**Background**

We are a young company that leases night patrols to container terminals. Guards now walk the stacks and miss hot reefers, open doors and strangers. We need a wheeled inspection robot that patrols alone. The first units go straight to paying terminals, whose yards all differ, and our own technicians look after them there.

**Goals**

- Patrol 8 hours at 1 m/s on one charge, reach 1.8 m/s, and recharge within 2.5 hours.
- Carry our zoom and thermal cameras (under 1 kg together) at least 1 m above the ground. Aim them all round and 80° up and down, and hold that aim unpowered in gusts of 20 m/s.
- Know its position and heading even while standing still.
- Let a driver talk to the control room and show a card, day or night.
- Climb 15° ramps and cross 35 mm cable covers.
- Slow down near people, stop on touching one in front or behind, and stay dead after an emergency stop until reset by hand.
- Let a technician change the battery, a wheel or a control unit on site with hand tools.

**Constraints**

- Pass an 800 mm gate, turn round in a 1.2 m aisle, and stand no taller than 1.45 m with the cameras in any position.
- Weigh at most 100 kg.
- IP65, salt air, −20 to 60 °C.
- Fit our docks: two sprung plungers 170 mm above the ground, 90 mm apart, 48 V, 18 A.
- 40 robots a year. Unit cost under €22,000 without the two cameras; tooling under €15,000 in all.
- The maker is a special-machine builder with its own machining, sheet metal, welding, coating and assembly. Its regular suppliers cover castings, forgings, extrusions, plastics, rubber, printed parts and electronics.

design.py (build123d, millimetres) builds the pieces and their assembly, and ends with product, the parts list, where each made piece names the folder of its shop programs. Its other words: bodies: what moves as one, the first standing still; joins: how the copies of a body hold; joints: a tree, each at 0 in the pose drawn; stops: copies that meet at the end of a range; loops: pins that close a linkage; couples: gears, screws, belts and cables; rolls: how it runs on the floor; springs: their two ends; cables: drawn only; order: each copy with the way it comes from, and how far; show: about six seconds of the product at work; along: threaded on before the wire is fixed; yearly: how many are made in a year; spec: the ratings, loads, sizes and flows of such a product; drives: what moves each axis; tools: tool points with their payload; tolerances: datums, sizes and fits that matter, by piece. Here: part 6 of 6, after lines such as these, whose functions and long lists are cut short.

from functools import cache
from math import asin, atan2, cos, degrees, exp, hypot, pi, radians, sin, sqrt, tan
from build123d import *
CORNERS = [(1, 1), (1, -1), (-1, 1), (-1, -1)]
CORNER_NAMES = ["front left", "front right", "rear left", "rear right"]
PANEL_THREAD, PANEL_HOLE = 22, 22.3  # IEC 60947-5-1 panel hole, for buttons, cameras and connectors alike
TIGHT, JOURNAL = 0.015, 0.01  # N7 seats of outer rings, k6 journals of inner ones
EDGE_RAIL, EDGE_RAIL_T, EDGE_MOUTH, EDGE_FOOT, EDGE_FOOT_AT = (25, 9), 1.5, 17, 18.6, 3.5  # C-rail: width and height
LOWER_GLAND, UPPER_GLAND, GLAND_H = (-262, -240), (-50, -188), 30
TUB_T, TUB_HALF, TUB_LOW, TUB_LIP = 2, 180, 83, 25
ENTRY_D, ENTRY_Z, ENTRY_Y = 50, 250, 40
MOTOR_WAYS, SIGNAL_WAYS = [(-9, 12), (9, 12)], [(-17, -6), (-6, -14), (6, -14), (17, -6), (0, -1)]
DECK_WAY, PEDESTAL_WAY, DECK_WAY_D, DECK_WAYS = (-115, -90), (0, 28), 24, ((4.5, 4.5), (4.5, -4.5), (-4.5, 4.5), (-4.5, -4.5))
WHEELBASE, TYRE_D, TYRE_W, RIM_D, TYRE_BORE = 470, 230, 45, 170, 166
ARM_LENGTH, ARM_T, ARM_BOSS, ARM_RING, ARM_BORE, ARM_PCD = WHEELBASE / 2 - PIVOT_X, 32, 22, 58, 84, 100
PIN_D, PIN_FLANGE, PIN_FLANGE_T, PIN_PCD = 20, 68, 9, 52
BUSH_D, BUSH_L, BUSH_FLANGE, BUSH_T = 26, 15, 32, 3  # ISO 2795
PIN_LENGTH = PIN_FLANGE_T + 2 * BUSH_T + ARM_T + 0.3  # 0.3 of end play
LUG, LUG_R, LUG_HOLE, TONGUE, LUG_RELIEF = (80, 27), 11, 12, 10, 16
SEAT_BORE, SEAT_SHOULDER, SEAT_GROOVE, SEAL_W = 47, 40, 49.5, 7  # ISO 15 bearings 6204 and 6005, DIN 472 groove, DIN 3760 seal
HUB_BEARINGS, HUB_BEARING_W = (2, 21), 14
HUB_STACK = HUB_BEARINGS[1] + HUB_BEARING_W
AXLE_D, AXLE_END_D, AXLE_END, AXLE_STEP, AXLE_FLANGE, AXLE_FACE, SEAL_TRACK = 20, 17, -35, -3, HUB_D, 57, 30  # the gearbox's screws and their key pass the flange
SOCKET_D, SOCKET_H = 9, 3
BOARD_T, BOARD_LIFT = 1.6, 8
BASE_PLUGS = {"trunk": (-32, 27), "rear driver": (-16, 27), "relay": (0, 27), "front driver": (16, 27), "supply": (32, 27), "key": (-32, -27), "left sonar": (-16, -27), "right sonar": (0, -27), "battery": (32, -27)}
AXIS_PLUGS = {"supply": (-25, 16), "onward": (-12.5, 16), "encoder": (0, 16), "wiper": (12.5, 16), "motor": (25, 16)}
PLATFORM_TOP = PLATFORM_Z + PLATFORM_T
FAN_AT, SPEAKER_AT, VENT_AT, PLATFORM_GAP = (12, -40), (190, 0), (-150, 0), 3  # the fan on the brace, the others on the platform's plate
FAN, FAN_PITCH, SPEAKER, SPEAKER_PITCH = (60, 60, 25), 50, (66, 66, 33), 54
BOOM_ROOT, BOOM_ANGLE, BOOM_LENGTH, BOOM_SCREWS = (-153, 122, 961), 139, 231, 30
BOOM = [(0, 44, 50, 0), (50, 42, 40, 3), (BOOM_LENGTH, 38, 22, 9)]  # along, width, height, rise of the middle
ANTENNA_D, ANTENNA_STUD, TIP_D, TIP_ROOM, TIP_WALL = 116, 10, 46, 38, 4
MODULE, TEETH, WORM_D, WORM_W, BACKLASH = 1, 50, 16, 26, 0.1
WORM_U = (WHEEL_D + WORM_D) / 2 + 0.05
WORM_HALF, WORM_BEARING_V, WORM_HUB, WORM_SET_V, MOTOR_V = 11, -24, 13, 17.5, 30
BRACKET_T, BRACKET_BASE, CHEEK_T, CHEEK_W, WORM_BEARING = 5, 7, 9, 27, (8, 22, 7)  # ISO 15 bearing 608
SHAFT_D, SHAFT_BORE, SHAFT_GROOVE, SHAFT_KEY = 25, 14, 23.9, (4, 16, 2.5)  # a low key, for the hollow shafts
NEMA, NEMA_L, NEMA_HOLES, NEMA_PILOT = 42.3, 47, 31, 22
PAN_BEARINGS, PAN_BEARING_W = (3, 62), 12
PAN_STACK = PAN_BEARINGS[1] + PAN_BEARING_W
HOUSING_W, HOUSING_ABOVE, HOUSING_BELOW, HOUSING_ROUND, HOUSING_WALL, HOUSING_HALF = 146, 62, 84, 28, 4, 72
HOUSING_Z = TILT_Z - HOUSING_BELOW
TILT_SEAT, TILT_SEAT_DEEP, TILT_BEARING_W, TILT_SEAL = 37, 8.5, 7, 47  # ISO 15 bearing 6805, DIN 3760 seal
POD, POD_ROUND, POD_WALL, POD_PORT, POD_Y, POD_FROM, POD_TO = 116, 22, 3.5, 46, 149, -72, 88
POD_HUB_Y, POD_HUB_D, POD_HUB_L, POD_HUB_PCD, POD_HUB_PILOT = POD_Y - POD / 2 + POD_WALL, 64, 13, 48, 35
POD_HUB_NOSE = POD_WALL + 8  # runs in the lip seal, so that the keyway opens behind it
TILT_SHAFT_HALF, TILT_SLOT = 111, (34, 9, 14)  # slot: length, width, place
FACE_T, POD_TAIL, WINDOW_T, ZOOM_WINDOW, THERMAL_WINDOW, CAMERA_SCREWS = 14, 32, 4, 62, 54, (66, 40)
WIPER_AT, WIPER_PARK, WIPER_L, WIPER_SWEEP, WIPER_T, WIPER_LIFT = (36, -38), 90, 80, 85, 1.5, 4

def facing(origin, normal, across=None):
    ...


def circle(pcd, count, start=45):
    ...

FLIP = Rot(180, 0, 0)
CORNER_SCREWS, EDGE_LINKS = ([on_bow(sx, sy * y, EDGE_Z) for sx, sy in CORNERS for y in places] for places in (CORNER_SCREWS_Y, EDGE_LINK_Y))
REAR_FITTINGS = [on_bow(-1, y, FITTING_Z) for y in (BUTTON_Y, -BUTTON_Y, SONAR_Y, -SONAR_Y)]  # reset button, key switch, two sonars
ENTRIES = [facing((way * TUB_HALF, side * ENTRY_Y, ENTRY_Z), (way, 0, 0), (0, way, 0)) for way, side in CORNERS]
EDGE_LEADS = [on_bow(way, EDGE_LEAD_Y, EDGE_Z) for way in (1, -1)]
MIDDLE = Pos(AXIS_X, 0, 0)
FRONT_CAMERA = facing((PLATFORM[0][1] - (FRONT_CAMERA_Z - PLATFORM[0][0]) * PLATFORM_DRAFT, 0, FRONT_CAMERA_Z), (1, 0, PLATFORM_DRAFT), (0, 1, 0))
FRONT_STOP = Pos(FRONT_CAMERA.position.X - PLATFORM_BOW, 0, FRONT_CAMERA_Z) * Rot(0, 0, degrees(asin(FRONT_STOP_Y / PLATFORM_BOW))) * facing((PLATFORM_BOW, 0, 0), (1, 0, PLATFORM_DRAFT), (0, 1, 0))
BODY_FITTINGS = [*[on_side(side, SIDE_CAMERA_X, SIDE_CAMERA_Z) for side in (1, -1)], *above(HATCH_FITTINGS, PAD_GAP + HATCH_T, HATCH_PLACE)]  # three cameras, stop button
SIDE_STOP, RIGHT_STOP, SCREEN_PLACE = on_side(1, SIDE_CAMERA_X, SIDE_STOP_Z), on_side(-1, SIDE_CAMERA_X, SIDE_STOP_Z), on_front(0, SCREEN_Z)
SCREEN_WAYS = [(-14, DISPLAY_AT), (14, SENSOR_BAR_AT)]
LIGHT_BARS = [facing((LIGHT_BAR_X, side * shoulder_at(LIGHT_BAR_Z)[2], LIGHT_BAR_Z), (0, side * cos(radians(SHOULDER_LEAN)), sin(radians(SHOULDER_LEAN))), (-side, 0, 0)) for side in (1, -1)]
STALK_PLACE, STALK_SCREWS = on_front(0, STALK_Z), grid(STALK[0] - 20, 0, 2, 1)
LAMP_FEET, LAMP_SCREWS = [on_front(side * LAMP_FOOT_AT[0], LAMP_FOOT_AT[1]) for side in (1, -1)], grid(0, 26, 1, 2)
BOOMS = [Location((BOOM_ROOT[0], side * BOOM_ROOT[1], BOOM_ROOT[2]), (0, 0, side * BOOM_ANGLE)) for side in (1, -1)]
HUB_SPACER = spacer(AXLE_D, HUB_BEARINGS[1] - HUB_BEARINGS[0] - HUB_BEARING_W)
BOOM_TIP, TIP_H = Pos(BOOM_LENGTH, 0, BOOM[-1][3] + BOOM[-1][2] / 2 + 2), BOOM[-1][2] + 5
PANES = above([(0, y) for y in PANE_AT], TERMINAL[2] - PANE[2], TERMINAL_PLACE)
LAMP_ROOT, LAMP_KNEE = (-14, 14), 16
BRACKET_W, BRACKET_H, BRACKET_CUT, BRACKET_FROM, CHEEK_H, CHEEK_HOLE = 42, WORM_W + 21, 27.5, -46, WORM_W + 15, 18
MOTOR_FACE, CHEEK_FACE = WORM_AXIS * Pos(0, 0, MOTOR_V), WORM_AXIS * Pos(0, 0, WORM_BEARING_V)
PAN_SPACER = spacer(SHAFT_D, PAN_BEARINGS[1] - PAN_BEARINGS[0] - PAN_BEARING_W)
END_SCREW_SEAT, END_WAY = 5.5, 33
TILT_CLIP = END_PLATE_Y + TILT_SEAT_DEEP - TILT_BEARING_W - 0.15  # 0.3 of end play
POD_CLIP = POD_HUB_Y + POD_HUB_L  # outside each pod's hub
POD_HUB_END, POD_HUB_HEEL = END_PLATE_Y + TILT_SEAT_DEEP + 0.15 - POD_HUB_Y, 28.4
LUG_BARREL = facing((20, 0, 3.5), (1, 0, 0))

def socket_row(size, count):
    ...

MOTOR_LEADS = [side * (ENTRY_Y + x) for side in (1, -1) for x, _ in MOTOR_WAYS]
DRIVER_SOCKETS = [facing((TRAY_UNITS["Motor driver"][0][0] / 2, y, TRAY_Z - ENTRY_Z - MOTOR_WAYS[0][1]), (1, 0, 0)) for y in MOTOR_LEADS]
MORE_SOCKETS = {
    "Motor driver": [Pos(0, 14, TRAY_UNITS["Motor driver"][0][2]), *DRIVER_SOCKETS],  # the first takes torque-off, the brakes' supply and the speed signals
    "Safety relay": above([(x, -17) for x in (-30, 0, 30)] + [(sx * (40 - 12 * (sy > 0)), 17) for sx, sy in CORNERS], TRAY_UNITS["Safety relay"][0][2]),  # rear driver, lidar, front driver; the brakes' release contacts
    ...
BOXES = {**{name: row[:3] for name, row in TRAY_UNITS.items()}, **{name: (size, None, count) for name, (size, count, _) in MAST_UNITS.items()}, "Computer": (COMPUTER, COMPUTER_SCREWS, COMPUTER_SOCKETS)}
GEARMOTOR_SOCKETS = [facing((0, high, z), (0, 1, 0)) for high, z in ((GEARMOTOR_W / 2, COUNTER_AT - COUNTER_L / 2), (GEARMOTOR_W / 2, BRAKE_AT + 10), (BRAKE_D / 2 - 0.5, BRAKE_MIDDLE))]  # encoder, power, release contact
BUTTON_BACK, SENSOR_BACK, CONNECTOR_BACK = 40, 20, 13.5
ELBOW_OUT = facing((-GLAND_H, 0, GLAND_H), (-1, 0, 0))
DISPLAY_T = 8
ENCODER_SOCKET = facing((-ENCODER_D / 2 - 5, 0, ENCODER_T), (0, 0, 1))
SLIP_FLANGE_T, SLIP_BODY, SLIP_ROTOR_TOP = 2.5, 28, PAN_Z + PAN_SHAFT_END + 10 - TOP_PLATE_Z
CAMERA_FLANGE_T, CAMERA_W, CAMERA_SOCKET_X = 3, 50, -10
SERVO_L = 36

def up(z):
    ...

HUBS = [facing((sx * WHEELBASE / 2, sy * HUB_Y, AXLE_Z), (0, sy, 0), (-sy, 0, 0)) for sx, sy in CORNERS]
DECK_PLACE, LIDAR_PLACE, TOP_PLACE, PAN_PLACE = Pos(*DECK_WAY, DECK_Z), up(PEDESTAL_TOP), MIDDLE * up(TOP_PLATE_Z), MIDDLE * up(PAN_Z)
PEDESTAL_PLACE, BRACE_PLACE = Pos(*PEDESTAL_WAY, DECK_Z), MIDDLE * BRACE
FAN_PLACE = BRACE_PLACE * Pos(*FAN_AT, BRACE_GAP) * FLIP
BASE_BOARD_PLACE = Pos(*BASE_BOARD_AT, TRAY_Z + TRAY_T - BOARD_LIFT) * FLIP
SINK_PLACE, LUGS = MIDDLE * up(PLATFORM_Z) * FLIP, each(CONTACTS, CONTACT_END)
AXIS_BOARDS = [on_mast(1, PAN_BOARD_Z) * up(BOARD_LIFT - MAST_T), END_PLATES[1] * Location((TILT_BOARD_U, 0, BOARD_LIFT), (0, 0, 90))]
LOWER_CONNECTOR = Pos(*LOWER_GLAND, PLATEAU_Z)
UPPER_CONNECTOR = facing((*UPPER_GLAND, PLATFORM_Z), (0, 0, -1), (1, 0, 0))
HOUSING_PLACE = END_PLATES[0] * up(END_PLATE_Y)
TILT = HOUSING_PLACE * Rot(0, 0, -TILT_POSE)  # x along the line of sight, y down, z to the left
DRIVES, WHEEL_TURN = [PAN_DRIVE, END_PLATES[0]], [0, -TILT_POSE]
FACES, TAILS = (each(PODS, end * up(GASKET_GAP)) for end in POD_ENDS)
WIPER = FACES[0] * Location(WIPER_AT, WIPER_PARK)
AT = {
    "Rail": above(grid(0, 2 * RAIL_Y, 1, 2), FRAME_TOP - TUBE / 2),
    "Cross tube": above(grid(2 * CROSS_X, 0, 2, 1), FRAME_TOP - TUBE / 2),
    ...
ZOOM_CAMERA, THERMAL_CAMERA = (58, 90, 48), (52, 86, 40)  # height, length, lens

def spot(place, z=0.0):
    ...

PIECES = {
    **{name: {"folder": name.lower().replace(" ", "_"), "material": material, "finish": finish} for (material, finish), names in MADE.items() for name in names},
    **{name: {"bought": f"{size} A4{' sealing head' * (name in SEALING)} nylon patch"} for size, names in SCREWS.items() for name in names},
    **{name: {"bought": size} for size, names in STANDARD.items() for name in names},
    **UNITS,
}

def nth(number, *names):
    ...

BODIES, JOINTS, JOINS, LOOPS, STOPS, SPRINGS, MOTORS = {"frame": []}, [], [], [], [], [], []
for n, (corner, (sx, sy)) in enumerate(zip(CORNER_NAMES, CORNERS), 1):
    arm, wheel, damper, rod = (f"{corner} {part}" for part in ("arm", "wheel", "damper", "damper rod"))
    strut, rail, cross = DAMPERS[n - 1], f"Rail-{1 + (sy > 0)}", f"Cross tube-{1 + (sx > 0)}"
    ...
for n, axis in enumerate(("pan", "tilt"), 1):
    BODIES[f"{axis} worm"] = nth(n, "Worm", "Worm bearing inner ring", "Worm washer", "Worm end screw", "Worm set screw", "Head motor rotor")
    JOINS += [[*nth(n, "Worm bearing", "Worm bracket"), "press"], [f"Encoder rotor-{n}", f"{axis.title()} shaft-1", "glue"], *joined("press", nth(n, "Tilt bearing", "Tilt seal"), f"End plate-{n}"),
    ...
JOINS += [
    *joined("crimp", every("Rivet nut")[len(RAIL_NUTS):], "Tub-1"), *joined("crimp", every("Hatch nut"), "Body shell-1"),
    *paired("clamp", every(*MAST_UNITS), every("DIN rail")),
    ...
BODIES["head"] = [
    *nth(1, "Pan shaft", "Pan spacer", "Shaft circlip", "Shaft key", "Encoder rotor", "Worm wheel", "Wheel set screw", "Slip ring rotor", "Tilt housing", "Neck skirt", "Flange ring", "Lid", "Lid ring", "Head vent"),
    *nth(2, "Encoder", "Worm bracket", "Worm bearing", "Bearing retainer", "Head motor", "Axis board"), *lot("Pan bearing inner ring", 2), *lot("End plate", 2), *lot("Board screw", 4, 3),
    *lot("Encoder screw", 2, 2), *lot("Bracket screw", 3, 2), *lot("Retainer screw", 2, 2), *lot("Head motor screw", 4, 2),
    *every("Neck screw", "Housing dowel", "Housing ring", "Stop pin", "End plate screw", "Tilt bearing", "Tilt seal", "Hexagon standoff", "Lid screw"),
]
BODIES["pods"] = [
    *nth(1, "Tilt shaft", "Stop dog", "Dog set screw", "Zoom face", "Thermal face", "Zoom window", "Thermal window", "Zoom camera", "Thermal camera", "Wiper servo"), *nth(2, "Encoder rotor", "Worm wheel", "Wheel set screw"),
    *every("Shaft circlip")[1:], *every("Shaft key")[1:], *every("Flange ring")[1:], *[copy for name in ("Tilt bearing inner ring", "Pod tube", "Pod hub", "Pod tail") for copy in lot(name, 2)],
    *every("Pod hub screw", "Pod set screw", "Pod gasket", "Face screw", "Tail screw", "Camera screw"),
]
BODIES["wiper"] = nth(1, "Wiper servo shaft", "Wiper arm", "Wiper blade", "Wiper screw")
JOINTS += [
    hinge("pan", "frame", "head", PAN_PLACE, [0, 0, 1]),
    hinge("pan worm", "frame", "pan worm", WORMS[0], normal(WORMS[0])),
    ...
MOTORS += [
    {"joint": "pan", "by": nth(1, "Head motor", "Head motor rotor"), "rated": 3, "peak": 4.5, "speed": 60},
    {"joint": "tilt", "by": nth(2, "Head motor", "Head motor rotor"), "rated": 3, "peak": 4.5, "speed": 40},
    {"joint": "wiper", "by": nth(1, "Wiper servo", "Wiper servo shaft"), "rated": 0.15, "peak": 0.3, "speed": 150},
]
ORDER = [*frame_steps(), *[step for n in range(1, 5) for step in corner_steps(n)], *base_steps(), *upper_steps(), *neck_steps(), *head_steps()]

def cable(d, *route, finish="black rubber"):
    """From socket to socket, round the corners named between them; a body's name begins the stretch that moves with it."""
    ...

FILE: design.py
def port(name, number, copy=0):
    """A socket of a boxed unit: those of its row first, then the others."""
    size, _, count = BOXES[name]
    return AT[name][copy] * [*socket_row(size, count), *MORE_SOCKETS.get(name, ())][number] * up(SOCKET_H)


def lug(k):
    return LUGS[k] * LUG_BARREL


def base_plug(name):
    return BASE_BOARD_PLACE * Pos(*BASE_PLUGS[name], BOARD_T)


def axis_plug(board, name):
    return AXIS_BOARDS[board] * Pos(*AXIS_PLUGS[name], BOARD_T)


def behind(place, depth, x=0, y=0):
    return place * Pos(x, y, -depth) * FLIP


def passing(place, x, y, *levels):
    return [place * Pos(x, y, z) for z in levels]


def entry(corner, way):
    """Out of the tub, through one way of a cable entry."""
    return passing(ENTRIES[corner], *SIGNAL_WAYS[way], -20, 18)


def into_edge(place):
    """Through bumper bar, skirt and rail, into the foot of a safety edge."""
    return [place * up(-24), behind(place, -EDGE_FOOT_AT)]


def trunk_pin(angle):
    return LOWER_CONNECTOR * Rot(0, 0, angle) * facing((PANEL_THREAD / 2, 0, 3.5 - CONNECTOR_BACK), (1, 0, 0))


def motor_cables(corner):
    sx, sy = CORNERS[corner]
    x, z = (AT["Motor driver"][0] * DRIVER_SOCKETS[0] * up(SOCKET_H)).position.X, ENTRY_Z + MOTOR_WAYS[0][1]
    return [cable(d, facing((sx * x, sy * y, z), (sx, 0, 0)), (sx * WHEELBASE / 2, sy * y, z), f"{CORNER_NAMES[corner]} arm", HUBS[corner] * socket * up(SOCKET_H))
            for d, y, socket in zip((5, 8), MOTOR_LEADS, GEARMOTOR_SOCKETS)]


def release_cable(corner, bend):
    """From the safety relay, out of the tub and down to the release contact of one brake."""
    turn = ENTRIES[corner] * Pos(*SIGNAL_WAYS[4], WHEELBASE / 2 - TUB_HALF)
    return cable(3, port("Safety relay", 10 + corner), bend, entry(corner, 4)[0], turn, f"{CORNER_NAMES[corner]} arm", HUBS[corner] * GEARMOTOR_SOCKETS[2] * up(SOCKET_H))


def lamp_way(k):
    return [*passing(LAMP_FEET[k], 0, 0, -16, LAMP_KNEE), behind(AT["Lamp"][k], 0, (1 - 2 * k) * LAMP_ROOT[0], LAMP_ROOT[1])]


def antenna_way(k, side):
    """Through the boom, and up into the antenna's stud."""
    way = BOOMS[k] * Pos(0, side * 1.4, 0)
    return [way * Pos(-46, 0, 0), way * Pos(30, 0, 0), way * Pos(BOOM_LENGTH - 50, 0, BOOM[-1][3]), way * BOOM_TIP * up(-TIP_WALL) * FLIP]


def up_the_neck(k):
    x, y = circle(5.6, 3, 180)[k]
    return ["head", TOP_PLACE * Pos(x, y, SLIP_ROTOR_TOP), MIDDLE * Pos(x, y, HOUSING_Z + 19)]


def into_shaft(loop, along, x):
    """A loop of slack for the tilt, then through the shaft's slot into its bore."""
    return [HOUSING_PLACE * Pos(loop, HOUSING_BELOW - 19, along), HOUSING_PLACE * Pos(loop, 33, along), "pods", TILT * Pos(x, 33, along), TILT * Pos(x, 0, along)]


def to_camera(k, x, size):
    """Out of the shaft's end, back along the camera, and round into its socket."""
    side, socket = 2 * k - 1, FACES[k] * Pos(CAMERA_SOCKET_X, 0, -size[1] - SOCKET_H) * FLIP
    return [TILT * Pos(x, 0, side * (POD_Y - CAMERA_W / 2 + 1)), TILT * Pos(-30, 0, side * (POD_Y - CAMERA_W / 2 - 5)), TILT * Pos(-62, 0, side * (POD_Y - CAMERA_W / 2 - 5)), TILT * Pos(-62, 0, side * (POD_Y - CAMERA_SOCKET_X)), socket]


def motor_plug(k):
    return DRIVES[k] * facing((WORM_U - NEMA / 2, MOTOR_V + NEMA_L - 8, WORM_W), (-1, 0, 0))


RED, SLOT_Y = "red rubber", TILT_SLOT[2]

# Rails
#   48 V, 50 A peak, from the battery through its socket and the fuse block. The key switch enables the base converter, whose output holds the main relay.
#     Charged at 18 A from the two contacts, through an ideal diode: an empty battery takes charge, and the contacts are dead outside the dock.
#     Through the contactor to both motor drivers, and back by a black lead from each. A channel gives 20 A at peak torque; each driver limits what it draws from the battery to 22 A.
#     Each channel has an 8 mm cable to its motor and brake, and a 5 mm one to its encoder.
#     Through the trunk, 5 A, to the terminal block and the mast converter.
#   24 V, 4 A, from the base converter: base board, safety relay, lidar; from the base board, both ultrasonic sensors; from the safety relay, the four brakes and the coils of contactor and head relay.
#     It gives 2.9 A while the brakes pull in, and 1.4 A while they are held.
#   24 V, 4 A, from the mast converter through the terminal block: lamps, light bars; through the slip ring, 2 A, both head cameras.
#     Through the head relay: pan board and, by two more ways of the slip ring, tilt board.
#     Each axis board drives one stepper at 1.5 A and reads its encoder; the tilt board also feeds the wiper servo. The worms lock themselves, so the steppers rest without current.
#   12 V, 8.5 A, from the mast converter: computer, router, fan. The computer feeds four night cameras, display, sensor bar, speaker, intercom and card reader: 7 A with all of them on.
# Data: CAN from the computer through the terminal block to both axis boards, and through the trunk to the base board, both drivers and the battery, which reports its charge, current and temperature.
#   The bus has 120 ohm at its two ends only: on the base board, and on the tilt board, whose solder jumper is closed on fitting. The pan board's stays open, as made.
#   Ethernet from the router to computer, lidar and, by a channel of the slip ring each, both head cameras. Each antenna has a GNSS lead to the computer and a 5G lead to the router.
# Emergency stop: all four stop buttons lie in series on two channels, which run through the trunk straight to the safety relay. Left and rear share one branch, right and front the other; they are joined in the trunk elbow.
#   It takes the drivers' torque-off inputs and the brakes' supply away,
#   and drops the contactor and the head relay, whose mirror contacts it reads back: all seven drives are dead, the springs close the brakes, and the computer stays on. Only the reset button restarts it.
#   Without power, the four brake levers free the wheels for towing. Each brake's release contact has a cable and an input of its own, and acts as a stop button: the relay can't be reset while a lever is latched.
# Protective stop: the relay reads the wheels' speed from the drivers. While the lidar's warning field isn't clear, it drops its CLEAR line to the base board, and the robot slows to a creep: 0.10 m/s, or 5 deg/s on the spot.
#   Above a creep with the protective field not clear, and on any motion toward a pressed edge or corner, it takes away the brakes' supply, and the torque once the brakes have closed, but leaves the contactor and the head relay in.
#   The drivers see that supply go, and until their torque goes too they only brake: rolling free, the robot would gain 0.2 m/s down a 15 deg ramp.
#   This stop resets itself two seconds after the wheels stand: the robot creeps free, and drives on once the fields are clear.
#   From a creep it stops in 9.1 mm (80 ms, then 4.5 m/s2), or in 10.5 down a 15 deg ramp (2 m/s2), within the edges' 16 of overtravel; turning, a corner stops in 4 of its 7. Each end's edge and two corners lie in series, in one 8k2 loop.
# Heat: the computer's 45 W go through the platform's plate into the heat sink, in the open air of the waist; the drivers' go into the tray.
# A cable holds all the cores of its unit; plugs and the ties that fix each run are left out
CABLES = [
    *[lead for corner in range(4) for lead in motor_cables(corner)],
    *[release_cable(corner, bend) for corner, bend in enumerate([(74, 10, 240), (138, -40, 230), (-92, -10, 246), (-70, -36, 238)])],
    cable(18, LOWER_CONNECTOR * up(GLAND_H), (-215, -206, 520), UPPER_CONNECTOR * ELBOW_OUT),
    cable(6, port("Battery socket", 3), (-48, 54, 230), (-86, 100, 220), port("Fuse block", 5), finish=RED),
    cable(6, port("Battery socket", 4), (-108, 72, 232), port("Fuse block", 6)),
    cable(3, port("Battery socket", 5), (62, -78, 256), base_plug("battery")),
    cable(6, port("Fuse block", 4), port("Contactor", 0), finish=RED),
    cable(6, port("Contactor", 3), port("Motor driver", 0), finish=RED),
    cable(6, port("Contactor", 1), port("Motor driver", 0, 1), finish=RED),
    cable(6, port("Motor driver", 2), (98, 62, 222), port("Fuse block", 8)),
    cable(6, port("Motor driver", 2, 1), (-98, 74, 224), port("Fuse block", 7)),
    cable(4, port("Fuse block", 3), (10, 122, 232), port("Base converter", 3)),
    cable(6, port("Fuse block", 2), (-126, 4, 224), *passing(DECK_PLACE, *DECK_WAYS[0], -40, 22), trunk_pin(55)),
    cable(6, port("Fuse block", 0), (-146, 70, 232), *entry(2, 0), (-260, 38, 224), lug(0), finish=RED),
    cable(6, port("Fuse block", 1), (-128, 74, 230), *entry(2, 3), (-244, 10, 230), lug(1)),
    cable(4, port("Base converter", 0), port("Safety relay", 5)),
    cable(4, port("Base converter", 2), (68, -4, 246), base_plug("supply")),
    cable(4, port("Base converter", 1), (62, 76, 230), *passing(PEDESTAL_PLACE, *DECK_WAYS[1], -56, 20), behind(LIDAR_PLACE, SOCKET_H, 2.2, -1)),
    cable(4, behind(LIDAR_PLACE, SOCKET_H, -2.2, -1), *passing(PEDESTAL_PLACE, *DECK_WAYS[3], 20, -56), (-38, -112, 232), *passing(DECK_PLACE, *DECK_WAYS[1], -32, 20), (-146, -144, 324), trunk_pin(15)),
    cable(3, behind(LIDAR_PLACE, SOCKET_H, 0, 2.6), *passing(PEDESTAL_PLACE, *DECK_WAYS[2], 20, -54), port("Safety relay", 8)),
    cable(4, base_plug("trunk"), (-112, -88, 250), *passing(DECK_PLACE, *DECK_WAYS[2], -32, 20), trunk_pin(95)),
    cable(4, port("Safety relay", 2), (-126, -54, 228), *passing(DECK_PLACE, *DECK_WAYS[3], -32, 20), (-138, -130, 312), trunk_pin(-25)),
    cable(3, port("Safety relay", 4), (22, 48, 224), port("Contactor", 2)),
    cable(3, port("Safety relay", 3), (0, -36, 244), base_plug("relay")),
    cable(4, port("Safety relay", 9), (64, 0, 234), port("Motor driver", 3)),
    cable(4, port("Safety relay", 7), (-64, 10, 234), port("Motor driver", 3, 1)),
    cable(3, base_plug("front driver"), (52, -56, 246), port("Motor driver", 1)),
    cable(3, base_plug("rear driver"), (-56, -52, 244), port("Motor driver", 1, 1)),
    cable(4, port("Safety relay", 6), (74, -6, 230), *entry(0, 2), (268, 96, 202), *into_edge(EDGE_LEADS[0])),
    cable(4, port("Safety relay", 0), (-144, 48, 244), *entry(2, 1), (-220, 72, 230), *into_edge(EDGE_LEADS[1])),
    *[cable(3, behind(corner, 0), corner * up(-15), edge * up(-15), behind(edge, -EDGE_FOOT_AT)) for edge, corner in zip(EDGE_LINKS[::2], EDGE_LINKS[1::2])],
    cable(4, port("Safety relay", 1), (-64, -8, 234), *entry(2, 2), (-224, 44, 220), behind(REAR_FITTINGS[0], BUTTON_BACK)),
    cable(4, base_plug("key"), (-68, -46, 234), *entry(3, 2), (-212, -60, 226), behind(REAR_FITTINGS[1], BUTTON_BACK)),
    cable(4, base_plug("left sonar"), (-110, -26, 242), *entry(3, 0), (-216, 96, 206), behind(REAR_FITTINGS[2], SENSOR_BACK)),
    cable(4, base_plug("right sonar"), (-78, -56, 234), *entry(3, 3), (-288, -150, 238), behind(REAR_FITTINGS[3], SENSOR_BACK)),
    cable(6, behind(UPPER_CONNECTOR, CONNECTOR_BACK, -5), (-192, -188, 570), (-128, -32, 820), port("Terminal block", 9)),
    cable(4, behind(UPPER_CONNECTOR, CONNECTOR_BACK, 5), (-184, -90, 658), port("Router", 1)),
    cable(4, behind(UPPER_CONNECTOR, CONNECTOR_BACK, 0, 5), (-168, -98, 672), (-160, 106, 722), behind(SIDE_STOP, BUTTON_BACK, 0, -4)),
    cable(3, behind(UPPER_CONNECTOR, CONNECTOR_BACK, 0, -5), (-176, -102, 630), port("Head relay", 0)),
    cable(4, behind(SIDE_STOP, BUTTON_BACK, 0, 4), (-142, 106, 782), behind(BODY_FITTINGS[3], BUTTON_BACK)),
    cable(4, behind(UPPER_CONNECTOR, CONNECTOR_BACK, 5, 5), (-14, -122, 690), behind(RIGHT_STOP, BUTTON_BACK, 0, -4)),
    cable(4, behind(RIGHT_STOP, BUTTON_BACK, 0, 4), (126, -122, 684), behind(FRONT_STOP, BUTTON_BACK)),
    cable(5, port("Terminal block", 7), port("Mast converter", 4), finish=RED),
    cable(5, port("Terminal block", 6), port("Mast converter", 3)),
    cable(4, port("Mast converter", 5), (-64, -28, 790), port("Terminal block", 10)),
    cable(4, port("Terminal block", 8), (-50, -10, 740), port("Head relay", 1)),
    cable(5, port("Mast converter", 2), port("Computer", 6)),
    cable(4, port("Mast converter", 1), port("Router", 4)),
    cable(3, port("Mast converter", 0), (22, -40, 720), FAN_PLACE * up(FAN[2] + SOCKET_H)),
    cable(4, port("Computer", 5), (-32, 20, 700), port("Router", 2)),
    cable(3, port("Computer", 7), (-4, -26, 750), port("Terminal block", 3)),
    cable(3, port("Computer", 12), (122, -14, 624), Pos(*SPEAKER_AT, PLATFORM_TOP + SPEAKER[2] + SOCKET_H)),
    cable(3, port("Computer", 11), (132, 10, 620), (196, 2, 616), behind(FRONT_CAMERA, SENSOR_BACK)),
    cable(4, port("Computer", 10), (70, -10, 634), (146, -24, 608), SCREEN_PLACE * Pos(*SCREEN_WAYS[0], -24), behind(AT["Display"][0], DISPLAY_T + SOCKET_H, SCREEN_WAYS[0][0])),
    cable(3, port("Computer", 9), (80, 12, 866), SCREEN_PLACE * Pos(*SCREEN_WAYS[1], -18), behind(AT["Sensor bar"][0], SOCKET_H, SCREEN_WAYS[1][0])),
    cable(3, port("Computer", 8), *passing(STALK_PLACE, 0, 0, -16, 24), behind(PANES[0], 0)),
    cable(2, behind(PANES[0], 0, 22, -16), behind(PANES[1], 0, 22, 16)),
    cable(3, port("Computer", 1), (-144, 104, 800), behind(BODY_FITTINGS[0], SENSOR_BACK)),
    cable(3, port("Computer", 2), (-120, -34, 722), (-142, -102, 780), (-116, -108, 806), behind(BODY_FITTINGS[1], SENSOR_BACK)),
    cable(3, port("Computer", 0), (-124, -16, 780), behind(BODY_FITTINGS[2], SENSOR_BACK)),
    cable(3, port("Terminal block", 1), (66, 44, 930), *lamp_way(0)),
    cable(3, port("Terminal block", 0), (60, -48, 930), *lamp_way(1)),
    cable(3, port("Terminal block", 4), (42, -12, 894), (58, 36, 932), behind(LIGHT_BARS[0], SOCKET_H)),
    cable(3, port("Terminal block", 2), (58, -48, 932), (56, -92, 940), behind(LIGHT_BARS[1], SOCKET_H)),
    cable(2.5, port("Computer", 3), (-100, 40, 930), *antenna_way(0, 1)),
    cable(2.5, port("Computer", 4), (-100, -40, 930), *antenna_way(1, -1)),
    cable(2.5, port("Router", 0), (-100, 48, 930), *antenna_way(0, -1)),
    cable(2.5, port("Router", 6), (-96, -48, 928), *antenna_way(1, 1)),
    cable(4, port("Terminal block", 5), axis_plug(0, "supply")),
    cable(4, port("Terminal block", 11), (14, 8, 876), behind(TOP_PLACE, SLIP_BODY, 0, 5)),
    cable(3, axis_plug(0, "onward"), behind(TOP_PLACE, SLIP_BODY, 0, -5)),
    cable(4, port("Router", 3), (-14, 26, 810), behind(TOP_PLACE, SLIP_BODY, -5)),
    cable(4, port("Router", 5), (4, 26, 810), behind(TOP_PLACE, SLIP_BODY, 5)),
    cable(3, axis_plug(0, "motor"), (-112, -10, 926), motor_plug(0)),
    cable(3, axis_plug(0, "encoder"), (-52, 60, 898), (-102, 30, 924), DRIVES[0] * ENCODER_SOCKET),
    cable(4, *up_the_neck(1), *into_shaft(46, SLOT_Y - 6, -1.8), *to_camera(0, -1.8, ZOOM_CAMERA)),
    cable(4, *up_the_neck(2), *into_shaft(46, SLOT_Y + 6, 0), *to_camera(1, 0, THERMAL_CAMERA)),
    cable(4, *up_the_neck(0), (-32, 24, 1148), axis_plug(1, "supply")),
    cable(2.5, "head", axis_plug(1, "wiper"), *into_shaft(-36, SLOT_Y, 2.4)[1:], TILT * Pos(2.4, 0, -TILT_SHAFT_HALF - 5), behind(WIPER, SERVO_L)),
    cable(3, "head", axis_plug(1, "motor"), motor_plug(1)),
    cable(3, "head", axis_plug(1, "encoder"), DRIVES[1] * ENCODER_SOCKET),
]


def fits(*features, planes=(), datum=None):
    """Round faces about Z, each by diameter, height and band, or anywhere by a point on their skin; and plane faces that set an end play, measured from the datum."""
    rounds = [{"at": list(at) if len(at) == 3 else [at[0] / 2, 0, at[1]], "size": band, "ra": 0.8} for *at, band in features]
    return {"general": "ISO 2768-mK", **({"datums": [list(datum)]} if datum else {}), "features": rounds + [{"at": list(at), "place": 0.04} for at in planes]}


def lengths(d, datum, *levels):
    """Shoulders and flanks of grooves that a diameter passes through, measured from the first."""
    return {"datum": (d / 2, 0, datum), "planes": [(d / 2, 0, z) for z in levels]}


def seated(bearings, stack):
    """A housing's seat, and its circlip's far flank from the shoulder."""
    return fits((SEAT_BORE - TIGHT, bearings[1], "JS7"), datum=((SEAT_SHOULDER + SEAT_BORE) / 4, 0, bearings[0]), planes=[((SEAT_BORE + SEAT_GROOVE) / 4, 0, stack + 1.85)])


def journal(d, floor, bearings, stack):
    """A shaft's journal, and its circlip's far flank from the shoulder."""
    return fits((d + JOURNAL, bearings[1], "js6"), datum=(d / 2 + 0.8, 0, stack), planes=[((d + floor) / 4, 0, bearings[0] - 1.3)])


# The circlips of hub and pan have 0.1 of play, of which shaft and spacer take 0.08 at the worst; the bearings and clips are never over their width.
# The arm's 0.3 of end play loses 0.08 to pin and arm, and the bushes' flanges are within 0.1.
TOLERANCES = {
    "Hub housing": seated(HUB_BEARINGS, HUB_STACK),
    "Pan housing": seated(PAN_BEARINGS, PAN_STACK),
    "End plate": fits((TILT_SEAT - TIGHT, -TILT_BEARING_W / 2, "JS7"), planes=[((TILT_SEAT + END_WAY) / 4, 0, -TILT_SEAT_DEEP)], datum=(HOUSING_W / 3, 0, 0)),
    "Tilt housing": fits(planes=[((HOUSING_W - HOUSING_WALL) / 2, 0, HOUSING_HALF)], datum=((HOUSING_W - HOUSING_WALL) / 2, 0, -HOUSING_HALF)),
    "Stub axle": journal(AXLE_D, 19, HUB_BEARINGS, HUB_STACK),
    "Pan shaft": journal(SHAFT_D, SHAFT_GROOVE, PAN_BEARINGS, PAN_STACK),
    "Hub spacer": fits(**lengths(AXLE_D + 3, 0, HUB_SPACER[-1][1])),
    "Pan spacer": fits(**lengths(SHAFT_D + 3, 0, PAN_SPACER[-1][1])),
    "Tilt shaft": fits((SHAFT_D, TILT_CLIP + TILT_BEARING_W / 2, "js6"), **lengths((SHAFT_D + SHAFT_GROOVE) / 2, -TILT_CLIP, TILT_CLIP, POD_CLIP + 1.3, -POD_CLIP - 1.3)),
    "Pod hub": fits((SHAFT_D + 0.03, 0, "JS7"), (POD_HUB_PILOT - 0.05, -POD_HUB_NOSE / 2, "h8"), **lengths((SHAFT_D + POD_HUB_HEEL) / 2, POD_HUB_END, POD_HUB_L)),
    "Pivot pin": fits((PIN_D - 0.05, PIN_LENGTH / 2, "js7"), datum=(BUSH_D / 2, 0, PIN_FLANGE_T), planes=[(PIN_D / 3, 0, PIN_LENGTH)]),
    "Swing arm": fits((BUSH_D, 0, "H7"), (LUG[0] + LUG_HOLE / 2, LUG[1], 0, "H7"), (ARM_LENGTH + ARM_BORE / 2, 0, 0, "H7"), **lengths(BUSH_FLANGE, -ARM_T / 2, ARM_T / 2)),
    "Worm bracket": fits((*spot(CHEEK_FACE * Pos((WORM_BEARING[1] - TIGHT) / 2, 0, -WORM_BEARING[2] / 2)), "JS7"), (*spot(MOTOR_FACE * Pos((NEMA_PILOT + 0.05) / 2, 0, -BRACKET_T / 2)), "JS8"),
                         datum=spot(CHEEK_FACE * Pos(0, CHEEK_W / 2 - 1, 0)), planes=[spot(CHEEK_FACE * Pos(0, (CHEEK_HOLE + WORM_BEARING[1]) / 4, -WORM_BEARING[2]))]),
}
product = {
    "name": "Wheeled port inspection robot",
    "yearly": 40,
    "pieces": PIECES,
    "bodies": BODIES,
    "joins": JOINS,
    "joints": JOINTS,
    "loops": LOOPS,
    "stops": STOPS,
    "springs": SPRINGS,
    "couples": [{"follows": f"{axis} worm", "drive": axis, "ratio": TEETH, "between": nth(n, "Worm", "Worm wheel")} for n, axis in enumerate(("pan", "tilt"), 1)],
    "rolls": {"along": [1, 0, 0], "wheels": [[f"{corner} wheel", f"Tyre-{n}"] for n, corner in enumerate(CORNER_NAMES, 1)]},
    "drives": MOTORS,
    "tools": [{"on": "Zoom window-1", "at": spot(FACES[0], FACE_T), "payload_kg": 0}],  # its cameras are all that it carries
    "tolerances": TOLERANCES,
    "cables": CABLES,
    "order": ORDER,
    "show": [
        {"move": {"roll": 600}, "seconds": 1.5},
        {"move": {"pan": -70, "tilt": 45}, "seconds": 1.2},
        {"move": {"wiper": WIPER_SWEEP}, "seconds": 0.5},
        {"move": {"wiper": 0}, "seconds": 0.5},
        {"move": {"pan": 60, "tilt": -50}, "seconds": 2.4},
        {"move": {"roll": 0, "pan": 0, "tilt": 0}, "seconds": 1.5},
    ],
    "spec": {"size": [None, None, 1230], "grams": 100000, "volts": 48, "watts": 190, "run_hours": 8, "ip": 65, "use": "vehicle, outdoor", "celsius": [-20, 60]},
}
